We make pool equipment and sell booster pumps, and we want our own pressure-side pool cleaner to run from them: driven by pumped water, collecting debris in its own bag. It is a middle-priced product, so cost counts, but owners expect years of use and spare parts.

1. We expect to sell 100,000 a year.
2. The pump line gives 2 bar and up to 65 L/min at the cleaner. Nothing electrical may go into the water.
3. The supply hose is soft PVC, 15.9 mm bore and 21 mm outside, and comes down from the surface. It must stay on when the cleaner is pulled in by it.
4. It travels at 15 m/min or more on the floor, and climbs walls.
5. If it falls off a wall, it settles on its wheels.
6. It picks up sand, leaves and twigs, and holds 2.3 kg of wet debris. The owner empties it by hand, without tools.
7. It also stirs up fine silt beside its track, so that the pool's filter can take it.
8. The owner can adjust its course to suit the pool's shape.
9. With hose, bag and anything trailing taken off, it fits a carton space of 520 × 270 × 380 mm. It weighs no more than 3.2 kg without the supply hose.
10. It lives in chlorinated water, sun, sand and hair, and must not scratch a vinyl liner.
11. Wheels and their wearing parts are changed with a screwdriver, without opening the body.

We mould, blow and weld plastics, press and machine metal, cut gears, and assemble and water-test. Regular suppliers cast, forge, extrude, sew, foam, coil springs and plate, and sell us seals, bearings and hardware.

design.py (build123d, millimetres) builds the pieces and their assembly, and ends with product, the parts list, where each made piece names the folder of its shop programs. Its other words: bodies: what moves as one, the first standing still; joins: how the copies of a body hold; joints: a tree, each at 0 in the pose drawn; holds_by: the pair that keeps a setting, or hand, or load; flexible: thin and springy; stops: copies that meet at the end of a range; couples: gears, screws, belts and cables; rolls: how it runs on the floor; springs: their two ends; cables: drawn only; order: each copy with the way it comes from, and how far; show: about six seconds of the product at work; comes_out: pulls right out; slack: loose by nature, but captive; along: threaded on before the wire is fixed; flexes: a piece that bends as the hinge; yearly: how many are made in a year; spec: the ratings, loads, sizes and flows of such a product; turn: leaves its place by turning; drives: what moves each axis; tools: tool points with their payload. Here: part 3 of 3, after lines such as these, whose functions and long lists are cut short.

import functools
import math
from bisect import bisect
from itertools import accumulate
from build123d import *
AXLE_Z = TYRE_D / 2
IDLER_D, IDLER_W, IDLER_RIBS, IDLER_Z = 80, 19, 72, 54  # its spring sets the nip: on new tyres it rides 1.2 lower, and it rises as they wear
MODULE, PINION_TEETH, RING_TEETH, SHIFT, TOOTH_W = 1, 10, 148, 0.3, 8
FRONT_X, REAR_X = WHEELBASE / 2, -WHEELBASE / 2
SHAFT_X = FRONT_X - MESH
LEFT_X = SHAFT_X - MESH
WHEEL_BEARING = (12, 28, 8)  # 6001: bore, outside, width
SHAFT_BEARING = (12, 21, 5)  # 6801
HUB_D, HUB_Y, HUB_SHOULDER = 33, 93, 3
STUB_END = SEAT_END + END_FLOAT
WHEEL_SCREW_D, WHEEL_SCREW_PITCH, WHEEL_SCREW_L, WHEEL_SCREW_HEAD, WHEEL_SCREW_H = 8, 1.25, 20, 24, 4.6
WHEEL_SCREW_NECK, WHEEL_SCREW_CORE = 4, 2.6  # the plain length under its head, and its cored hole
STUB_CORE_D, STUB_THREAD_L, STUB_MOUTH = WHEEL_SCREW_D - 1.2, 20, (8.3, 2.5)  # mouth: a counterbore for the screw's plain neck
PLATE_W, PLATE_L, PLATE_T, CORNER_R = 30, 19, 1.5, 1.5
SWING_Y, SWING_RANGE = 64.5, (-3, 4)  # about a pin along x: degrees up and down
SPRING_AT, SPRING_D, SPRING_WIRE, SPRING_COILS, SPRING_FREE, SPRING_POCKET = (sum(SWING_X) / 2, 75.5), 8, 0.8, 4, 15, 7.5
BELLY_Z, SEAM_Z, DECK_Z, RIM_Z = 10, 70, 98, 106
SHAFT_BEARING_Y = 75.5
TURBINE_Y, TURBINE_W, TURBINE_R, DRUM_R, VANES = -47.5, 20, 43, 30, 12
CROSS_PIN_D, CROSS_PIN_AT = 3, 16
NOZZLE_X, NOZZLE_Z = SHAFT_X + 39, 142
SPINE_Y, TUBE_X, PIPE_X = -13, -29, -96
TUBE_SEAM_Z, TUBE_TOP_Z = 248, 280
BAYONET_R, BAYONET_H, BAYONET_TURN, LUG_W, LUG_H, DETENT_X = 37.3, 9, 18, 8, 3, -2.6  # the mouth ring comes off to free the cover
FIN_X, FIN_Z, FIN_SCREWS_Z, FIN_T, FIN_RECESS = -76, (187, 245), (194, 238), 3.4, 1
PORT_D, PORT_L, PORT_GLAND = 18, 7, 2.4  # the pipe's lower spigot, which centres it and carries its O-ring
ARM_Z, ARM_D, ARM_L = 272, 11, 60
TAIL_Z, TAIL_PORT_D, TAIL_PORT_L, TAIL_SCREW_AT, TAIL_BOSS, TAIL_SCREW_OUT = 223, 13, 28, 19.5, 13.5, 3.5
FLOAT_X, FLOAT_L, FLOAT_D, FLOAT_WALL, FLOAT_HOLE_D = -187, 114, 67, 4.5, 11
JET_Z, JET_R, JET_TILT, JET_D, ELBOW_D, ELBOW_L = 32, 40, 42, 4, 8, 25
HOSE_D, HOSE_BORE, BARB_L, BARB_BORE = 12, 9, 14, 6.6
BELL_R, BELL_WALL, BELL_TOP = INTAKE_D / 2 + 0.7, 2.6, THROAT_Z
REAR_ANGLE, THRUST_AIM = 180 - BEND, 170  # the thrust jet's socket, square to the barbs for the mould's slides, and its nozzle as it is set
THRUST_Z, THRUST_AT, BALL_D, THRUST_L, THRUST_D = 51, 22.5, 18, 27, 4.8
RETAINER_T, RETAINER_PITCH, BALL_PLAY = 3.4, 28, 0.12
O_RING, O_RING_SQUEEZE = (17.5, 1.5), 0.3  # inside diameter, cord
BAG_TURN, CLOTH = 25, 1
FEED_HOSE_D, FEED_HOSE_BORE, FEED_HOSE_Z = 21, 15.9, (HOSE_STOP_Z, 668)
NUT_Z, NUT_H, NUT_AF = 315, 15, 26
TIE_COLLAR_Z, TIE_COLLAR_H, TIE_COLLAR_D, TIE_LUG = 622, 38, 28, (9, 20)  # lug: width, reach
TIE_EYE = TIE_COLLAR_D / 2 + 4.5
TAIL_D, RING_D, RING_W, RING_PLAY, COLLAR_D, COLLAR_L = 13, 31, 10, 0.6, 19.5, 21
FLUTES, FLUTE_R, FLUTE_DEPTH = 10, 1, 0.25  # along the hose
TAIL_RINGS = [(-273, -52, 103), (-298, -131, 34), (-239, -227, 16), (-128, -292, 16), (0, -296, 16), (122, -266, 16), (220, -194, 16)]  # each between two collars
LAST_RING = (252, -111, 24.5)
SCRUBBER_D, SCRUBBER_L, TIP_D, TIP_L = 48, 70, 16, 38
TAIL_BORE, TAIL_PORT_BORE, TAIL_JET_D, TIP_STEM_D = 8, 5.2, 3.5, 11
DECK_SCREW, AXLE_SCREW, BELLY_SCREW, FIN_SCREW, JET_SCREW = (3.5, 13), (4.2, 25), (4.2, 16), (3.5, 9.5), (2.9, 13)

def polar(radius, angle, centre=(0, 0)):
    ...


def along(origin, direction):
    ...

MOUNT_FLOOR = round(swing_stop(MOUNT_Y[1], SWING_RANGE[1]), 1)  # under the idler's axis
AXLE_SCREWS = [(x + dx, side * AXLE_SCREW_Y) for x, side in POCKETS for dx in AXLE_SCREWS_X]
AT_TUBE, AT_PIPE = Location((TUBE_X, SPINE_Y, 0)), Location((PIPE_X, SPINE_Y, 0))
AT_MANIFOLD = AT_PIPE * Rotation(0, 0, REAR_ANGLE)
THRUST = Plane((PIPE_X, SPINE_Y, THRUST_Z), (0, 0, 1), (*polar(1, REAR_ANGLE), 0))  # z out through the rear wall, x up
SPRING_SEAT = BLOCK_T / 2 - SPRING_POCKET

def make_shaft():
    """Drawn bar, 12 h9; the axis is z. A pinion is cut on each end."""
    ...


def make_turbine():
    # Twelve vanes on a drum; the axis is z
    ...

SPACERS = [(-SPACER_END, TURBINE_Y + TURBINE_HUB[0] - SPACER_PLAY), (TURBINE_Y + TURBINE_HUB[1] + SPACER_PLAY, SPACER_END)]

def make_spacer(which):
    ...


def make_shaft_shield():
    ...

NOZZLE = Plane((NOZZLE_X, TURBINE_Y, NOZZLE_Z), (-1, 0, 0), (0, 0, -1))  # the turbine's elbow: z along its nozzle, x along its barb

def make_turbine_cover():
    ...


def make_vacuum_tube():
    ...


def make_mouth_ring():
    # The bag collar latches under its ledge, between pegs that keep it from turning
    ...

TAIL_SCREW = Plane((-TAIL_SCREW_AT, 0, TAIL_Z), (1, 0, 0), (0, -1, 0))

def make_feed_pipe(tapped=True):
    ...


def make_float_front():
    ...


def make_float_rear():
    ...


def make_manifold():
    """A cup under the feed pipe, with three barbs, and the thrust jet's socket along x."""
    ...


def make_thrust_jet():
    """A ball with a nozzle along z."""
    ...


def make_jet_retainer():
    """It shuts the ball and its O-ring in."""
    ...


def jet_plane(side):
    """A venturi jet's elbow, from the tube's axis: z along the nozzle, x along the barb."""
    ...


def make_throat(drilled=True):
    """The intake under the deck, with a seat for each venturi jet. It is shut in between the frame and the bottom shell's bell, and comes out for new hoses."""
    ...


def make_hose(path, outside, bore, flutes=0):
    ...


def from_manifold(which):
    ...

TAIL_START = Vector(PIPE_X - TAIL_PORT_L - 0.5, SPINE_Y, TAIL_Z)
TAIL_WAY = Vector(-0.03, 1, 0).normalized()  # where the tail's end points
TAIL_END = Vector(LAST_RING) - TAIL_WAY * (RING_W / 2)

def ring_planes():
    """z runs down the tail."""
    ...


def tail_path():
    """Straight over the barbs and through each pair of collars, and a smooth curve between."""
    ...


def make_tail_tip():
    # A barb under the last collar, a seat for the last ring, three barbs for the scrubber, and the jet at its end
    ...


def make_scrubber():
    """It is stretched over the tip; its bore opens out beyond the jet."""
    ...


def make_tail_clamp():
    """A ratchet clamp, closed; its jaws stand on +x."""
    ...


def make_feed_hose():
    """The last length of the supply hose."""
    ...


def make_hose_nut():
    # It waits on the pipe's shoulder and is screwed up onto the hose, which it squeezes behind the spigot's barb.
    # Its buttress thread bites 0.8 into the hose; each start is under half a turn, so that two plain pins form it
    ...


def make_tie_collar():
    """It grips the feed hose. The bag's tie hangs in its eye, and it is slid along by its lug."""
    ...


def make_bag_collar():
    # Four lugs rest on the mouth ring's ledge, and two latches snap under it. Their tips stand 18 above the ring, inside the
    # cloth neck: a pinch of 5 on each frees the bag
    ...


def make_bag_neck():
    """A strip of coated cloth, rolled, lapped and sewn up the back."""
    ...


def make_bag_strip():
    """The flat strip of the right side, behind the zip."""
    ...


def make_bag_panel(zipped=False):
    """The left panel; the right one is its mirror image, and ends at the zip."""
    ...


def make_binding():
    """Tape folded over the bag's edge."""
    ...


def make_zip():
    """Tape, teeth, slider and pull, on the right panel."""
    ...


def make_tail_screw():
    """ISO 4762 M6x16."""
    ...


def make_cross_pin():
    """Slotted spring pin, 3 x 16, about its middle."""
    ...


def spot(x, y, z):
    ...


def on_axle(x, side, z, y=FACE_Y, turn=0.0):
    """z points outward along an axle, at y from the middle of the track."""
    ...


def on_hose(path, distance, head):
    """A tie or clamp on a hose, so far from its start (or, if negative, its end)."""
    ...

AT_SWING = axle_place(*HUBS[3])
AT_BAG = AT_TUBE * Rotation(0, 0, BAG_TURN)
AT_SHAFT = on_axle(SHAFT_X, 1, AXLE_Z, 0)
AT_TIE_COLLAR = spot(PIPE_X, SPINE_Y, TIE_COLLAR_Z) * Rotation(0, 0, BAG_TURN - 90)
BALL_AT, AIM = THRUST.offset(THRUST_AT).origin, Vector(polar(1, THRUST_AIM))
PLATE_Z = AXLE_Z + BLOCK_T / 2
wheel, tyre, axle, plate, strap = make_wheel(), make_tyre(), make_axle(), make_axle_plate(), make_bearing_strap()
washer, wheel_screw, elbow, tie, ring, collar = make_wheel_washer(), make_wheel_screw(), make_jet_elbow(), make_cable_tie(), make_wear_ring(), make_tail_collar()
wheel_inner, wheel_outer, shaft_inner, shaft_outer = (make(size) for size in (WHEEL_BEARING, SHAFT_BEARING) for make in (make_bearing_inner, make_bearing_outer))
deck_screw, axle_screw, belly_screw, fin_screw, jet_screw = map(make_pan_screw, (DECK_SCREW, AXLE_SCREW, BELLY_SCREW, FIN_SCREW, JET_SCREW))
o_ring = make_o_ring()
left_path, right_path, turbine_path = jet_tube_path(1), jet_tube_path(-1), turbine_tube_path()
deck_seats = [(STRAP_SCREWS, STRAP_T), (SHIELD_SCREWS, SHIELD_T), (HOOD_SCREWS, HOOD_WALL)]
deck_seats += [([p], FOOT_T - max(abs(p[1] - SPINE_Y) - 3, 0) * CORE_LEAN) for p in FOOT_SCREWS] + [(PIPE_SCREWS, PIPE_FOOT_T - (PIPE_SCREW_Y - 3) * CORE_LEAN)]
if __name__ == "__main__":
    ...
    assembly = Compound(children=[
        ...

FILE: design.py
        *[spot(x, y, PLATE_Z + PLATE_T) * axle_screw for x, y in AXLE_SCREWS],  # Axle screw
        AT_SHAFT * make_shaft(),  # Shaft-1
        AT_SHAFT * spot(0, 0, TURBINE_Y) * make_turbine(),  # Turbine-1
        AT_SHAFT * Location((0, 0, TURBINE_Y + CROSS_PIN_AT), (0, 90, 0)) * make_cross_pin(),  # Cross pin-1
        AT_SHAFT * spot(0, 0, SPACERS[0][0]) * make_spacer(0),  # Short spacer-1
        AT_SHAFT * spot(0, 0, SPACERS[1][0]) * make_spacer(1),  # Long spacer-1
        *[on_axle(SHAFT_X, side, AXLE_Z, SHAFT_BEARING_Y - SHAFT_BEARING[2] / 2) * shaft_inner for side in (-1, 1)],  # Shaft bearing inner
        *[on_axle(SHAFT_X, side, AXLE_Z, SHAFT_BEARING_Y - SHAFT_BEARING[2] / 2) * shaft_outer for side in (-1, 1)],  # Shaft bearing outer
        *[spot(SHAFT_X, side * SHAFT_BEARING_Y, DECK_Z) * strap for side in (-1, 1)],  # Bearing strap
        spot(0, 0, DECK_Z) * make_shaft_shield(),  # Shaft shield-1
        Location() * make_turbine_cover(),  # Turbine cover-1
        *[spot(x, y, DECK_Z + seat) * deck_screw for places, seat in deck_seats for x, y in places],  # Deck screw
        AT_TUBE * make_vacuum_tube(),  # Vacuum tube-1
        AT_TUBE * make_mouth_ring(),  # Mouth ring-1
        AT_TUBE * make_throat(),  # Throat-1
        AT_PIPE * make_feed_pipe(),  # Feed pipe-1
        *[along((FIN_X, SPINE_Y - FIN_T + FIN_RECESS, z), (0, -1, 0)).location * fin_screw for z in FIN_SCREWS_Z],  # Fin screw
        AT_PIPE * TAIL_SCREW.offset(TAIL_BOSS + TAIL_SCREW_OUT).location * make_tail_screw(),  # Tail screw-1
        Plane((FLOAT_X, SPINE_Y, ARM_Z), (0, 0, 1), (1, 0, 0)).location * make_float_front(),  # Float front-1
        Plane((FLOAT_X, SPINE_Y, ARM_Z), (0, 0, 1), (-1, 0, 0)).location * make_float_rear(),  # Float rear-1
        AT_MANIFOLD * make_manifold(),  # Manifold-1
        along(BALL_AT, AIM).location * make_thrust_jet(),  # Thrust jet-1
        THRUST.offset(THRUST_AT - O_RING[1] / 2 - 0.05).location * o_ring,  # O-ring-1
        spot(PIPE_X, SPINE_Y, DECK_Z - PORT_GLAND + O_RING[1] / 2) * o_ring,  # O-ring-2
        THRUST.offset(THRUST_AT).location * make_jet_retainer(),  # Jet retainer-1
        *[THRUST.location * spot(side * RETAINER_PITCH / 2, 0, THRUST_AT + RETAINER_T) * jet_screw for side in (-1, 1)],  # Jet screw
        *[AT_TUBE * jet_plane(side).location * elbow for side in (1, -1)],  # Jet elbow
        NOZZLE.location * elbow,  # Jet elbow-3
        Location() * make_hose(left_path, HOSE_D, HOSE_BORE),  # Left jet tube-1
        Location() * make_hose(right_path, HOSE_D, HOSE_BORE),  # Right jet tube-1
        Location() * make_hose(turbine_path, HOSE_D, HOSE_BORE),  # Turbine tube-1
        *[on_hose(path, at, (0, 0, 1)) * tie for path in (left_path, right_path) for at in (6, -5)],  # Cable tie
        on_hose(turbine_path, 6, (0, 0, 1)) * tie,  # Cable tie-5
        on_hose(turbine_path, -5, (0, 1, 0)) * tie,  # Cable tie-6
        Location() * make_hose(tail_path(), TAIL_D, TAIL_BORE, FLUTES),  # Tail hose-1
        on_hose(tail_path(), 5.5, (0, 0, 1)) * make_tail_clamp(),  # Tail clamp-1
        *[plane.location * ring for plane in (*(p.offset(RING_PLAY) for p in ring_planes()), along(LAST_RING, TAIL_WAY))],  # Wear ring
        *[plane.location * Rotation(turn, 0, 0) * spot(0, 0, RING_W / 2 + RING_PLAY) * collar for plane in ring_planes() for turn in (180, 0)],  # Tail collar
        along(TAIL_END - TAIL_WAY * 0.3, -TAIL_WAY).location * collar,  # Tail collar-15
        along(TAIL_END, TAIL_WAY).location * make_tail_tip(),  # Tail tip-1
        along(TAIL_END + TAIL_WAY * (RING_W + 2), TAIL_WAY).location * make_scrubber(),  # Scrubber-1
        AT_PIPE * make_feed_hose(),  # Feed hose-1
        spot(PIPE_X, SPINE_Y, NUT_Z) * make_hose_nut(),  # Hose nut-1
        AT_TIE_COLLAR * make_tie_collar(),  # Tie collar-1
        AT_TUBE * Rotation(0, 0, 90) * make_bag_collar(),  # Bag collar-1
        AT_BAG * make_bag_neck(),  # Bag neck-1
        AT_BAG * make_bag_panel(),  # Left bag panel-1
        AT_BAG * make_bag_panel(zipped=True),  # Right bag panel-1
        AT_BAG * make_bag_strip(),  # Bag strip-1
        AT_BAG * make_binding(),  # Binding-1
        AT_BAG * make_zip(),  # Zip-1
    ])


# ---------------------------------------------------------------- product

def made(folder, material, finish, **more):
    return {"folder": folder, "material": material, "finish": finish, **more}


def stainless(name):
    return {"bought": name, "material": "stainless steel 316", "finish": "stainless steel"}


def bearing(name, size, grams):
    return {"bought": f"open acetal ball bearing {name}, {size[0]} x {size[1]} x {size[2]}, glass balls", "material": "acetal (POM)", "finish": "white plastic", "grams": grams}


def hose(name, outside, finish):
    return {"bought": name, "material": "TPE", "finish": finish, "tube": outside, "flexible": True}


def copies(name, *numbers):
    return [f"{name}-{n}" for n in numbers]


def put(what, way=None, travel=40, **more):
    return {"put": [what] if isinstance(what, str) else what, **({"from": list(way), "travel": travel} if way else {}), **more}


def bearing_of(k):
    return copies("Wheel bearing inner", k) + copies("Wheel bearing outer", k)


def wheel_steps(n, name, side):
    """Bearings and tyre go on the wheel, the wheel on its axle, then washer and screw."""
    out, inward = (0, side, 0), (0, -side, 0)
    steps = [put(name), put(bearing_of(2 * n - 1), inward, 20), put(bearing_of(2 * n), out, 20)]
    steps += [put(f"Tyre-{n}", in_place="opened")] if n < 4 else []
    return [{"group": f"wheel {n}", "steps": steps}, put(f"@wheel {n}", out), put(f"Wheel washer-{n}", out, 20), put(f"Wheel screw-{n}", out, 30)]


ACETAL, BLACK, GLOSS, WHITE, SOFT = "acetal (POM)", "#232325 plastic", "#101011 plastic", "white plastic", "#2e2e30 rubber"
UP, DOWN, AHEAD, ASTERN, LEFT, RIGHT = (0, 0, 1), (0, 0, -1), (1, 0, 0), (-1, 0, 0), (0, 1, 0), (0, -1, 0)
OUT_REAR = tuple(THRUST.z_dir)
BAG_LEFT, BAG_RIGHT = ((*polar(1, BAG_TURN + side * 90), 0) for side in (1, -1))
GEAR_RATIO = RING_TEETH / PINION_TEETH
WHEEL_RPM = 30
STUB_THREAD = {"male": False, "d": WHEEL_SCREW_D, "pitch": WHEEL_SCREW_PITCH, "from": [0, STUB_END - STUB_MOUTH[1], 0], "to": [0, STUB_END - STUB_THREAD_L, 0]}
TAIL_BEADS = [name for n in range(1, len(TAIL_RINGS) + 1) for name in (f"Tail collar-{2 * n - 1}", f"Wear ring-{n}", f"Tail collar-{2 * n}")] + [f"Tail collar-{2 * len(TAIL_RINGS) + 1}"]
TIP_RING = f"Wear ring-{len(TAIL_RINGS) + 1}"
FEED_IN = (PIPE_X, SPINE_Y, FEED_HOSE_Z[1] - 3)
JETS_OUT = [(NOZZLE_X, TURBINE_Y, NOZZLE_Z - ELBOW_L + 2), BALL_AT + AIM * (THRUST_L - 2), TAIL_END + TAIL_WAY * (RING_W + TIP_L - 1.5), *(jet_plane(side).offset(ELBOW_L - 2).origin + AT_TUBE.position for side in (1, -1))]
TIE_AT = tuple((AT_TIE_COLLAR * spot(TIE_EYE, 0, TIE_COLLAR_H - 3)).position)
SPRING_ENDS = [tuple((AT_SWING * spot(*SPRING_AT, z)).position) for z in (MOUNT_FLOOR, SPRING_SEAT)]
BAG_TIE_AT = tuple((AT_BAG * spot(-54, 0, 608)).position)

product = {
    "name": "Pressure-side pool cleaner",
    "yearly": 100000,
    # With an ASA chassis the cleaner weighs 4.8 N in water. At rest the float takes the load off the rear wheel; at work the venturi
    # jets press it down. On a wall they press the tyres on with 3.1 N, which gives 1.5 N of grip, and the thrust jet lifts with 4.9 N.
    "pieces": {
        "Frame": made("frame", "ASA", BLACK),
        "Bottom shell": made("bottom_shell", "ASA", BLACK),
        "Top cover": made("top_cover", "ASA", GLOSS),
        "Wheel": made("wheel", ACETAL, BLACK),
        "Tyre": made("tyre", "TPU", SOFT),
        "Idler": made("idler", ACETAL, BLACK),
        "Wheel washer": made("wheel_washer", ACETAL, GLOSS),

        "Wheel screw": made("wheel_screw", ACETAL, GLOSS, threads=[{"male": True, "d": WHEEL_SCREW_D, "pitch": WHEEL_SCREW_PITCH, "from": [0, 0, -WHEEL_SCREW_NECK], "to": [0, 0, -WHEEL_SCREW_L]}]),
        "Axle": made("axle", ACETAL, WHITE, threads=[STUB_THREAD]),
        "Swing axle": made("swing_axle", ACETAL, WHITE, threads=[STUB_THREAD]),
        "Swing mount": made("swing_mount", ACETAL, WHITE),
        "Idler spring": made("idler_spring", "stainless steel 316", "stainless steel"),
        "Axle plate": made("axle_plate", "stainless steel 316", "stainless steel"),
        "Shaft": made("shaft", "stainless steel 316", "stainless steel"),
        "Turbine": made("turbine", ACETAL, WHITE),
        "Short spacer": made("short_spacer", "PVC", WHITE),
        "Long spacer": made("long_spacer", "PVC", WHITE),
        "Bearing strap": made("bearing_strap", "stainless steel 316", "stainless steel"),
        "Shaft shield": made("shaft_shield", "ABS", WHITE),
        "Turbine cover": made("turbine_cover", "ASA", WHITE),
        "Vacuum tube": made("vacuum_tube", "PVC", GLOSS),
        "Mouth ring": made("mouth_ring", "PVC", GLOSS),
        "Throat": made("throat", "ASA", BLACK),
        "Feed pipe": made("feed_pipe", "PVC", GLOSS),
        "Float front": made("float_front", "HDPE", BLACK),
        "Float rear": made("float_rear", "HDPE", BLACK),
        "Manifold": made("manifold", "ASA", BLACK),
        "Thrust jet": made("thrust_jet", ACETAL, BLACK),
        "Jet retainer": made("jet_retainer", ACETAL, BLACK),
        "Jet elbow": made("jet_elbow", "ASA", WHITE),
        "Wear ring": made("wear_ring", "TPU", SOFT),
        "Tail collar": made("tail_collar", ACETAL, GLOSS),
        "Tail tip": made("tail_tip", ACETAL, BLACK),
        "Scrubber": made("scrubber", "foam", "#3c3c3e foam"),
        "Hose nut": made("hose_nut", ACETAL, BLACK),
        "Tie collar": made("tie_collar", ACETAL, BLACK),
        "Bag collar": made("bag_collar", "PP", BLACK),
        "Bag neck": made("bag_neck", "fabric", "#202022 fabric"),
        "Left bag panel": made("left_bag_panel", "fabric", "#2c2c2e fabric"),
        "Right bag panel": made("right_bag_panel", "fabric", "#2c2c2e fabric"),
        "Bag strip": made("bag_strip", "fabric", "#2c2c2e fabric"),
        "Binding": {"bought": "polyester binding tape, 13 wide, folded", "material": "fabric", "finish": "#151516 fabric"},
        "Zip": {"bought": "moulded-tooth zip no. 5, closed end, 245 long", "material": "fabric", "finish": "#151516 fabric", "grams": 8},
        "Wheel bearing inner": bearing("6001", WHEEL_BEARING, 2.2),
        "Wheel bearing outer": bearing("6001", WHEEL_BEARING, 2),
        "Shaft bearing inner": bearing("6801", SHAFT_BEARING, 0.7),
        "Shaft bearing outer": bearing("6801", SHAFT_BEARING, 0.8),
        "Left jet tube": hose("soft PVC hose 12 x 9, 6 bar, 63 long", HOSE_D, WHITE),
        "Right jet tube": hose("soft PVC hose 12 x 9, 6 bar, 63 long", HOSE_D, WHITE),
        "Turbine tube": hose("soft PVC hose 12 x 9, 6 bar, 228 long", HOSE_D, WHITE),
        "Tail hose": hose("soft PVC hose 13 x 8, fluted, 6 bar, 1040 long", TAIL_D, GLOSS),
        "Feed hose": hose("soft PVC hose 21 x 15.9, 6 bar", FEED_HOSE_D, BLACK),
        "Cable tie": {"bought": "cable tie 3.6 x 140, nylon, 180 N", "material": "pa66", "finish": "black plastic", "grams": 0.4, "flexible": True},
        "Tail clamp": {"bought": "nylon ratchet hose clamp, 12 to 14", "material": "pa66", "finish": BLACK, "grams": 1.5},
        "O-ring": {"bought": "ORING 17.5x1.5", "material": "rubber EPDM", "finish": "black rubber"},
        "Cross pin": {**stainless("slotted spring pin ISO 8752 3 x 16, stainless"), "grams": 0.5, "flexible": True},
        "Swing pin": {**stainless("grooved pin ISO 8745 3 x 35, stainless"), "grams": 1.9},
        "Post insert": stainless("INSERT M4x8"),
        "Cover screw": stainless("ISO7045 M4x10"),
        "Tail screw": stainless("ISO4762 M6x16"),  # with a polyamide patch (DIN 267-28) that locks and seals it, which is not drawn
        **{name: stainless(f"TAPPING {d}x{length}") for name, (d, length) in (("Deck screw", DECK_SCREW), ("Axle screw", AXLE_SCREW), ("Belly screw", BELLY_SCREW), ("Fin screw", FIN_SCREW), ("Jet screw", JET_SCREW))},
    },
    "bodies": {
        "body": ["Frame-1"],
        "turbine": ["Shaft-1", "Turbine-1", "Cross pin-1", "Short spacer-1", "Long spacer-1", *copies("Shaft bearing inner", 1, 2)],
        "front wheel": ["Wheel-1", "Tyre-1", *copies("Wheel bearing outer", 1, 2)],
        "left wheel": ["Wheel-2", "Tyre-2", *copies("Wheel bearing outer", 3, 4)],
        "rear wheel": ["Wheel-3", "Tyre-3", *copies("Wheel bearing outer", 5, 6)],
        "swing axle": ["Swing axle-1", "Wheel washer-4", "Wheel screw-4", *copies("Wheel bearing inner", 7, 8)],
        "idler": ["Idler-1", *copies("Wheel bearing outer", 7, 8)],
        "thrust jet": ["Thrust jet-1"],
        "tail screw": ["Tail screw-1"],
        "tail": ["Tail hose-1", "Tail tip-1", TIP_RING, "Scrubber-1", *(name for name in TAIL_BEADS if "collar" in name)],
        **{f"ring {n}": [f"Wear ring-{n}"] for n in range(1, len(TAIL_RINGS) + 1)},
    },
    "joins": [
        ["Post insert-1", "Frame-1", "press"],
        # Solvent cement
        ["Manifold-1", "Frame-1", "glue"], ["Jet elbow-1", "Throat-1", "glue"], ["Jet elbow-2", "Throat-1", "glue"], ["Jet elbow-3", "Turbine cover-1", "glue"],
        ["Mouth ring-1", "Vacuum tube-1", "snap"],  # a bayonet with two detents
        *[[f"Wheel bearing outer-{2 * n + k + 1}", name, "press"] for n, name in enumerate(("Wheel-1", "Wheel-2", "Wheel-3", "Idler-1")) for k in (0, 1)],
        # The inner rings are only a push fit by hand; the axle's shoulder and the washer keep them
        *[[f"Wheel bearing inner-{2 * n + k + 1}", name, "press"] for n, name in enumerate(("Axle-1", "Axle-2", "Axle-3", "Swing axle-1")) for k in (0, 1)],
        *[[name, "Shaft-1", "press"] for name in copies("Shaft bearing inner", 1, 2)],
        ["Cross pin-1", "Shaft-1", "press"], ["Swing pin-1", "Swing mount-1", "press"],
        ["Float rear-1", "Float front-1", "weld"],  # on a hot plate; each float is leak tested
        ["Float front-1", "Feed pipe-1", "snap"],
        *[[tube, end, "press"] for tube, elbow in (("Left jet tube-1", 1), ("Right jet tube-1", 2), ("Turbine tube-1", 3)) for end in ("Manifold-1", f"Jet elbow-{elbow}")],
        *[[f"Cable tie-{2 * n + k + 1}", tube, "clamp"] for n, tube in enumerate(("Left jet tube-1", "Right jet tube-1", "Turbine tube-1")) for k in (0, 1)],
        ["Tail hose-1", "Feed pipe-1", "press"], ["Tail clamp-1", "Tail hose-1", "clamp"], ["Tail tip-1", "Tail hose-1", "press"], [TIP_RING, "Tail tip-1", "press"], ["Scrubber-1", "Tail tip-1", "press"],
        *[[name, "Tail hose-1", "press"] for name in TAIL_BEADS if "collar" in name],
        ["Feed hose-1", "Feed pipe-1", "press"], ["Tie collar-1", "Feed hose-1", "press"],
        ["Hose nut-1", "Feed hose-1", "press"],  # it is screwed up onto the hose's end, which its thread bites into
        ["Bag collar-1", "Mouth ring-1", "snap"], ["Bag neck-1", "Bag collar-1", "sew"], *[[part, side, "sew"] for part in ("Zip-1", "Left bag panel-1") for side in ("Right bag panel-1", "Bag strip-1")],
        *[[panel, other, "sew"] for panel in ("Left bag panel-1", "Right bag panel-1") for other in ("Bag neck-1", "Binding-1")],
    ],
    "joints": [
        {"name": "turbine", "type": "hinge", "on": "body", "moves": "turbine", "at": [SHAFT_X, 0, AXLE_Z], "axis": LEFT},
        {"name": "front wheel", "type": "hinge", "on": "body", "moves": "front wheel", "at": [FRONT_X, -HUB_Y - 10, AXLE_Z], "axis": LEFT},
        {"name": "left wheel", "type": "hinge", "on": "body", "moves": "left wheel", "at": [LEFT_X, HUB_Y + 10, AXLE_Z], "axis": LEFT},
        {"name": "swing", "type": "hinge", "on": "body", "moves": "swing axle", "at": [SPRING_AT[0], -SWING_Y, IDLER_Z], "axis": AHEAD, "range": SWING_RANGE},
        {"name": "idler", "type": "hinge", "on": "swing axle", "moves": "idler", "at": [0, -HUB_Y - 10, IDLER_Z], "axis": LEFT},
        {"name": "rear wheel", "type": "hinge", "on": "body", "moves": "rear wheel", "at": [REAR_X, -HUB_Y - 10, AXLE_Z], "axis": LEFT},
        {"name": "thrust jet", "type": "ball", "on": "body", "moves": "thrust jet", "at": tuple(BALL_AT), "axis": tuple(AIM), "range": {"tilt": [-25, 25], "lean": [-10, 45], "turn": [-180, 180]}, "holds_by": ["O-ring-1", "Thrust jet-1"]},
        {"name": "tail screw", "type": "screw", "on": "body", "moves": "tail screw", "at": [PIPE_X - TAIL_SCREW_AT, SPINE_Y, TAIL_Z], "axis": LEFT, "pitch": 1, "range": [-360 * 13, 360 * TAIL_SCREW_OUT], "holds_by": ["Tail screw-1", "Feed pipe-1"], "comes_out": True},
        {"name": "tail", "type": "hinge", "on": "body", "moves": "tail", "at": tuple(TAIL_START - Vector(BARB_L, 0, 0)), "axis": UP, "range": [-100, 2], "flexes": "Tail hose-1", "holds_by": "load"},
        # The wear rings also turn freely on the hose
        *[{"name": f"ring {n}", "type": "slide", "on": "tail", "moves": f"ring {n}", "at": tuple(plane.origin), "axis": tuple(plane.z_dir), "range": [-2 * RING_PLAY, 0], "slack": True, "holds_by": "load"} for n, plane in enumerate(ring_planes(), 1)],
    ],
    "stops": [
        {"joint": "swing", "at": SWING_RANGE[0], "between": ["Swing axle-1", "Frame-1"]},
        {"joint": "swing", "at": SWING_RANGE[1], "between": ["Swing axle-1", "Swing mount-1"]},
        {"joint": "tail screw", "at": 360 * TAIL_SCREW_OUT, "between": ["Tail screw-1", "Feed pipe-1"]},
        *[{"joint": f"ring {n}", "at": -2 * RING_PLAY * back, "between": [f"Wear ring-{n}", f"Tail collar-{2 * n - back}"]} for n in range(1, len(TAIL_RINGS) + 1) for back in (0, 1)],
    ],
    "springs": [{"copy": "Idler spring-1", "from": ["body", SPRING_ENDS[0]], "to": ["swing axle", SPRING_ENDS[1]]}],
    "couples": [
        {"follows": "front wheel", "drive": "turbine", "ratio": 1 / GEAR_RATIO, "between": ["Wheel-1", "Shaft-1"]},
        {"follows": "left wheel", "drive": "turbine", "ratio": 1 / GEAR_RATIO, "between": ["Wheel-2", "Shaft-1"]},
        {"follows": "idler", "drive": "front wheel", "between": ["Idler-1", "Tyre-1"], "friction": True},
        {"follows": "rear wheel", "drive": "idler", "between": ["Tyre-3", "Idler-1"], "friction": True},
    ],
    # The water turbine is the only motor: with 2 bar at the feed pipe, less the losses on the way, its jet gives 10.5 L/min at 12 m/s,
    # 2.1 N at 39 from the shaft. Churning, bearings and travel ask about 0.05 N m at 444 rpm.
    "drives": [{"joint": "turbine", "by": ["Turbine cover-1", "Turbine-1"], "rated": 0.07, "peak": 0.08, "speed": 6 * WHEEL_RPM * GEAR_RATIO, "brake": False}],
    "tools": [{"on": "Bag collar-1", "at": [TUBE_X, SPINE_Y, TUBE_TOP_Z], "payload_kg": 2.3}],
    "rolls": {"along": AHEAD, "wheels": [["front wheel", "Tyre-1"], ["left wheel", "Tyre-2"], ["rear wheel", "Tyre-3"]], "driven_by": "front wheel"},
    # No electrics. The supply is pool water at 2 bar and about 56 L/min from a booster pump, whose switch stops the cleaner:
    # feed hose > feed pipe > tail (throttled by its screw) and manifold > thrust jet (18 L/min at 16.5 m/s), two venturi jets and the turbine's jet.
    "cables": [{"d": 3, "finish": "black fabric", "through": [["body", TIE_AT, DOWN], ["body", BAG_TIE_AT, DOWN]]}],  # the bag's tie
    "order": [
        put("Frame-1"),
        put("Post insert-1", UP, 15),
        {"group": "thrust jet", "steps": [put("Jet retainer-1"), put("Thrust jet-1", -THRUST.z_dir, 35, turn={"at": tuple(BALL_AT), "axis": UP, "angle": REAR_ANGLE - THRUST_AIM})]},
        {"group": "throat", "steps": [put("Throat-1"), *[put(f"Jet elbow-{n}", -jet_plane(side).z_dir, 30) for n, side in ((1, 1), (2, -1))]]},
        {"group": "water ways", "steps": [
            put("Manifold-1"), put("O-ring-1", OUT_REAR, 10), put("@thrust jet", OUT_REAR, 20), put(copies("Jet screw", 1, 2), OUT_REAR, 20),
            put("Left jet tube-1", from_manifold(0)[1], 20), put("Right jet tube-1", from_manifold(1)[1], 20),
            put("@throat", AHEAD, 30), put(copies("Cable tie", 1, 2, 3, 4), in_place="tied")]},
        put("@water ways", DOWN, 80),
        {"group": "rotor", "steps": [
            put("Shaft-1"), put("Turbine-1", RIGHT, 90), put("Cross pin-1", AHEAD, 50), put("Short spacer-1", RIGHT, 60), put("Long spacer-1", LEFT, 145),
            *[put([f"Shaft bearing inner-{n}", f"Shaft bearing outer-{n}"], way, 45) for n, way in ((1, RIGHT), (2, LEFT))]]},
        put("@rotor", UP, 80),
        put(copies("Bearing strap", 1, 2), UP, 20),
        put("Shaft shield-1", UP, 20),
        {"group": "turbine cover", "steps": [put("Turbine cover-1"), put("Jet elbow-3", UP, 30)]},
        put("@turbine cover", UP, 50),
        put(copies("Deck screw", *range(1, 10)), UP, 50),
        {"group": "feed pipe", "steps": [put("Feed pipe-1"), put("O-ring-2", DOWN, 10)]},
        put("@feed pipe", UP, 80),
        put(copies("Deck screw", 13, 14), UP, 20),
        put("Vacuum tube-1", UP, 245),
        put(copies("Deck screw", 10, 11, 12), UP, 20),
        put(copies("Fin screw", 1, 2), RIGHT, 20),
        put("Turbine tube-1", in_place="threaded"),
        put(copies("Cable tie", 5, 6), in_place="tied"),
        put(copies("Axle", 1, 2, 3), UP, 40),
        put(copies("Axle plate", 1, 2, 3), UP, 20),
        put(copies("Axle screw", *range(1, 7)), UP, 30),
        {"group": "swing", "steps": [put("Swing mount-1"), put("Idler spring-1", UP, 15), put("Swing axle-1", UP, 25), put("Swing pin-1", ASTERN, 40)]},
        put("@swing", DOWN, 40),
        put(copies("Belly screw", 4, 5), DOWN, 30),
        put("Bottom shell-1", DOWN, 70),
        put(copies("Belly screw", 1, 2, 3), DOWN, 80),
        *wheel_steps(1, "Wheel-1", -1), *wheel_steps(2, "Wheel-2", 1), *wheel_steps(3, "Wheel-3", -1), *wheel_steps(4, "Idler-1", -1),
        put("Top cover-1", path=[[0, 0, 90], [-22, 0, 0], [0, 0, 40], [-22, 0, 0], [0, 0, 120]]),
        put("Cover screw-1", UP, 30),
        put("Mouth ring-1", UP, 20, turn={"at": [TUBE_X, SPINE_Y, 0], "axis": UP, "angle": BAYONET_TURN}),
        put("Tail screw-1", RIGHT, 25),
        {"group": "float", "steps": [put("Float front-1"), put("Float rear-1", ASTERN, 20)]},
        put("@float", ASTERN, 40),
        {"group": "tail", "steps": [
            put("Tail hose-1"), *[put(name, along="Tail hose-1") for name in TAIL_BEADS], put("Tail clamp-1", AHEAD, 15),
            {"group": "tip", "steps": [put("Tail tip-1"), put(TIP_RING, -TAIL_WAY, 30), put("Scrubber-1", TAIL_WAY, 40)]}, put("@tip", TAIL_WAY, 25)]},
        put("@tail", ASTERN, 20),
        put("Hose nut-1", UP, 30),
        {"group": "feed hose", "steps": [put("Feed hose-1"), put("Tie collar-1", UP, 50)]},
        put("@feed hose", UP, 30),
        {"group": "bag", "steps": [
            put("Bag collar-1"), put("Bag neck-1", UP, 30), put("Left bag panel-1", BAG_LEFT, 45),
            put("Right bag panel-1", BAG_RIGHT, 45), put("Bag strip-1", BAG_RIGHT, 10), put("Zip-1", BAG_RIGHT, 10), put("Binding-1", in_place="wound")]},
        put("@bag", UP, 35),
    ],
    "show": [
        {"move": {"thrust jet.lean": 20, "tail screw": -360}, "seconds": 0.8},
        *[{"move": {"turbine": 120 * GEAR_RATIO * n, "tail": -60 * (n % 2)}, "seconds": 1, "steady": True} for n in range(1, 7)],
    ],
    "spec": {"grams": 2800, "flows": [
        *[{"of": "water", "bar": 2, "in": FEED_IN, "out": tuple(out), "bore": 3} for out in JETS_OUT],
        # The two venturi jets push 3.1 N up the tube, which draws about 120 L/min with its debris from the floor into the bag
        {"of": "water", "bar": 0.01, "in": (TUBE_X, SPINE_Y, BELL_TOP), "out": (TUBE_X, SPINE_Y, TUBE_TOP_Z), "bore": 36}]},
}
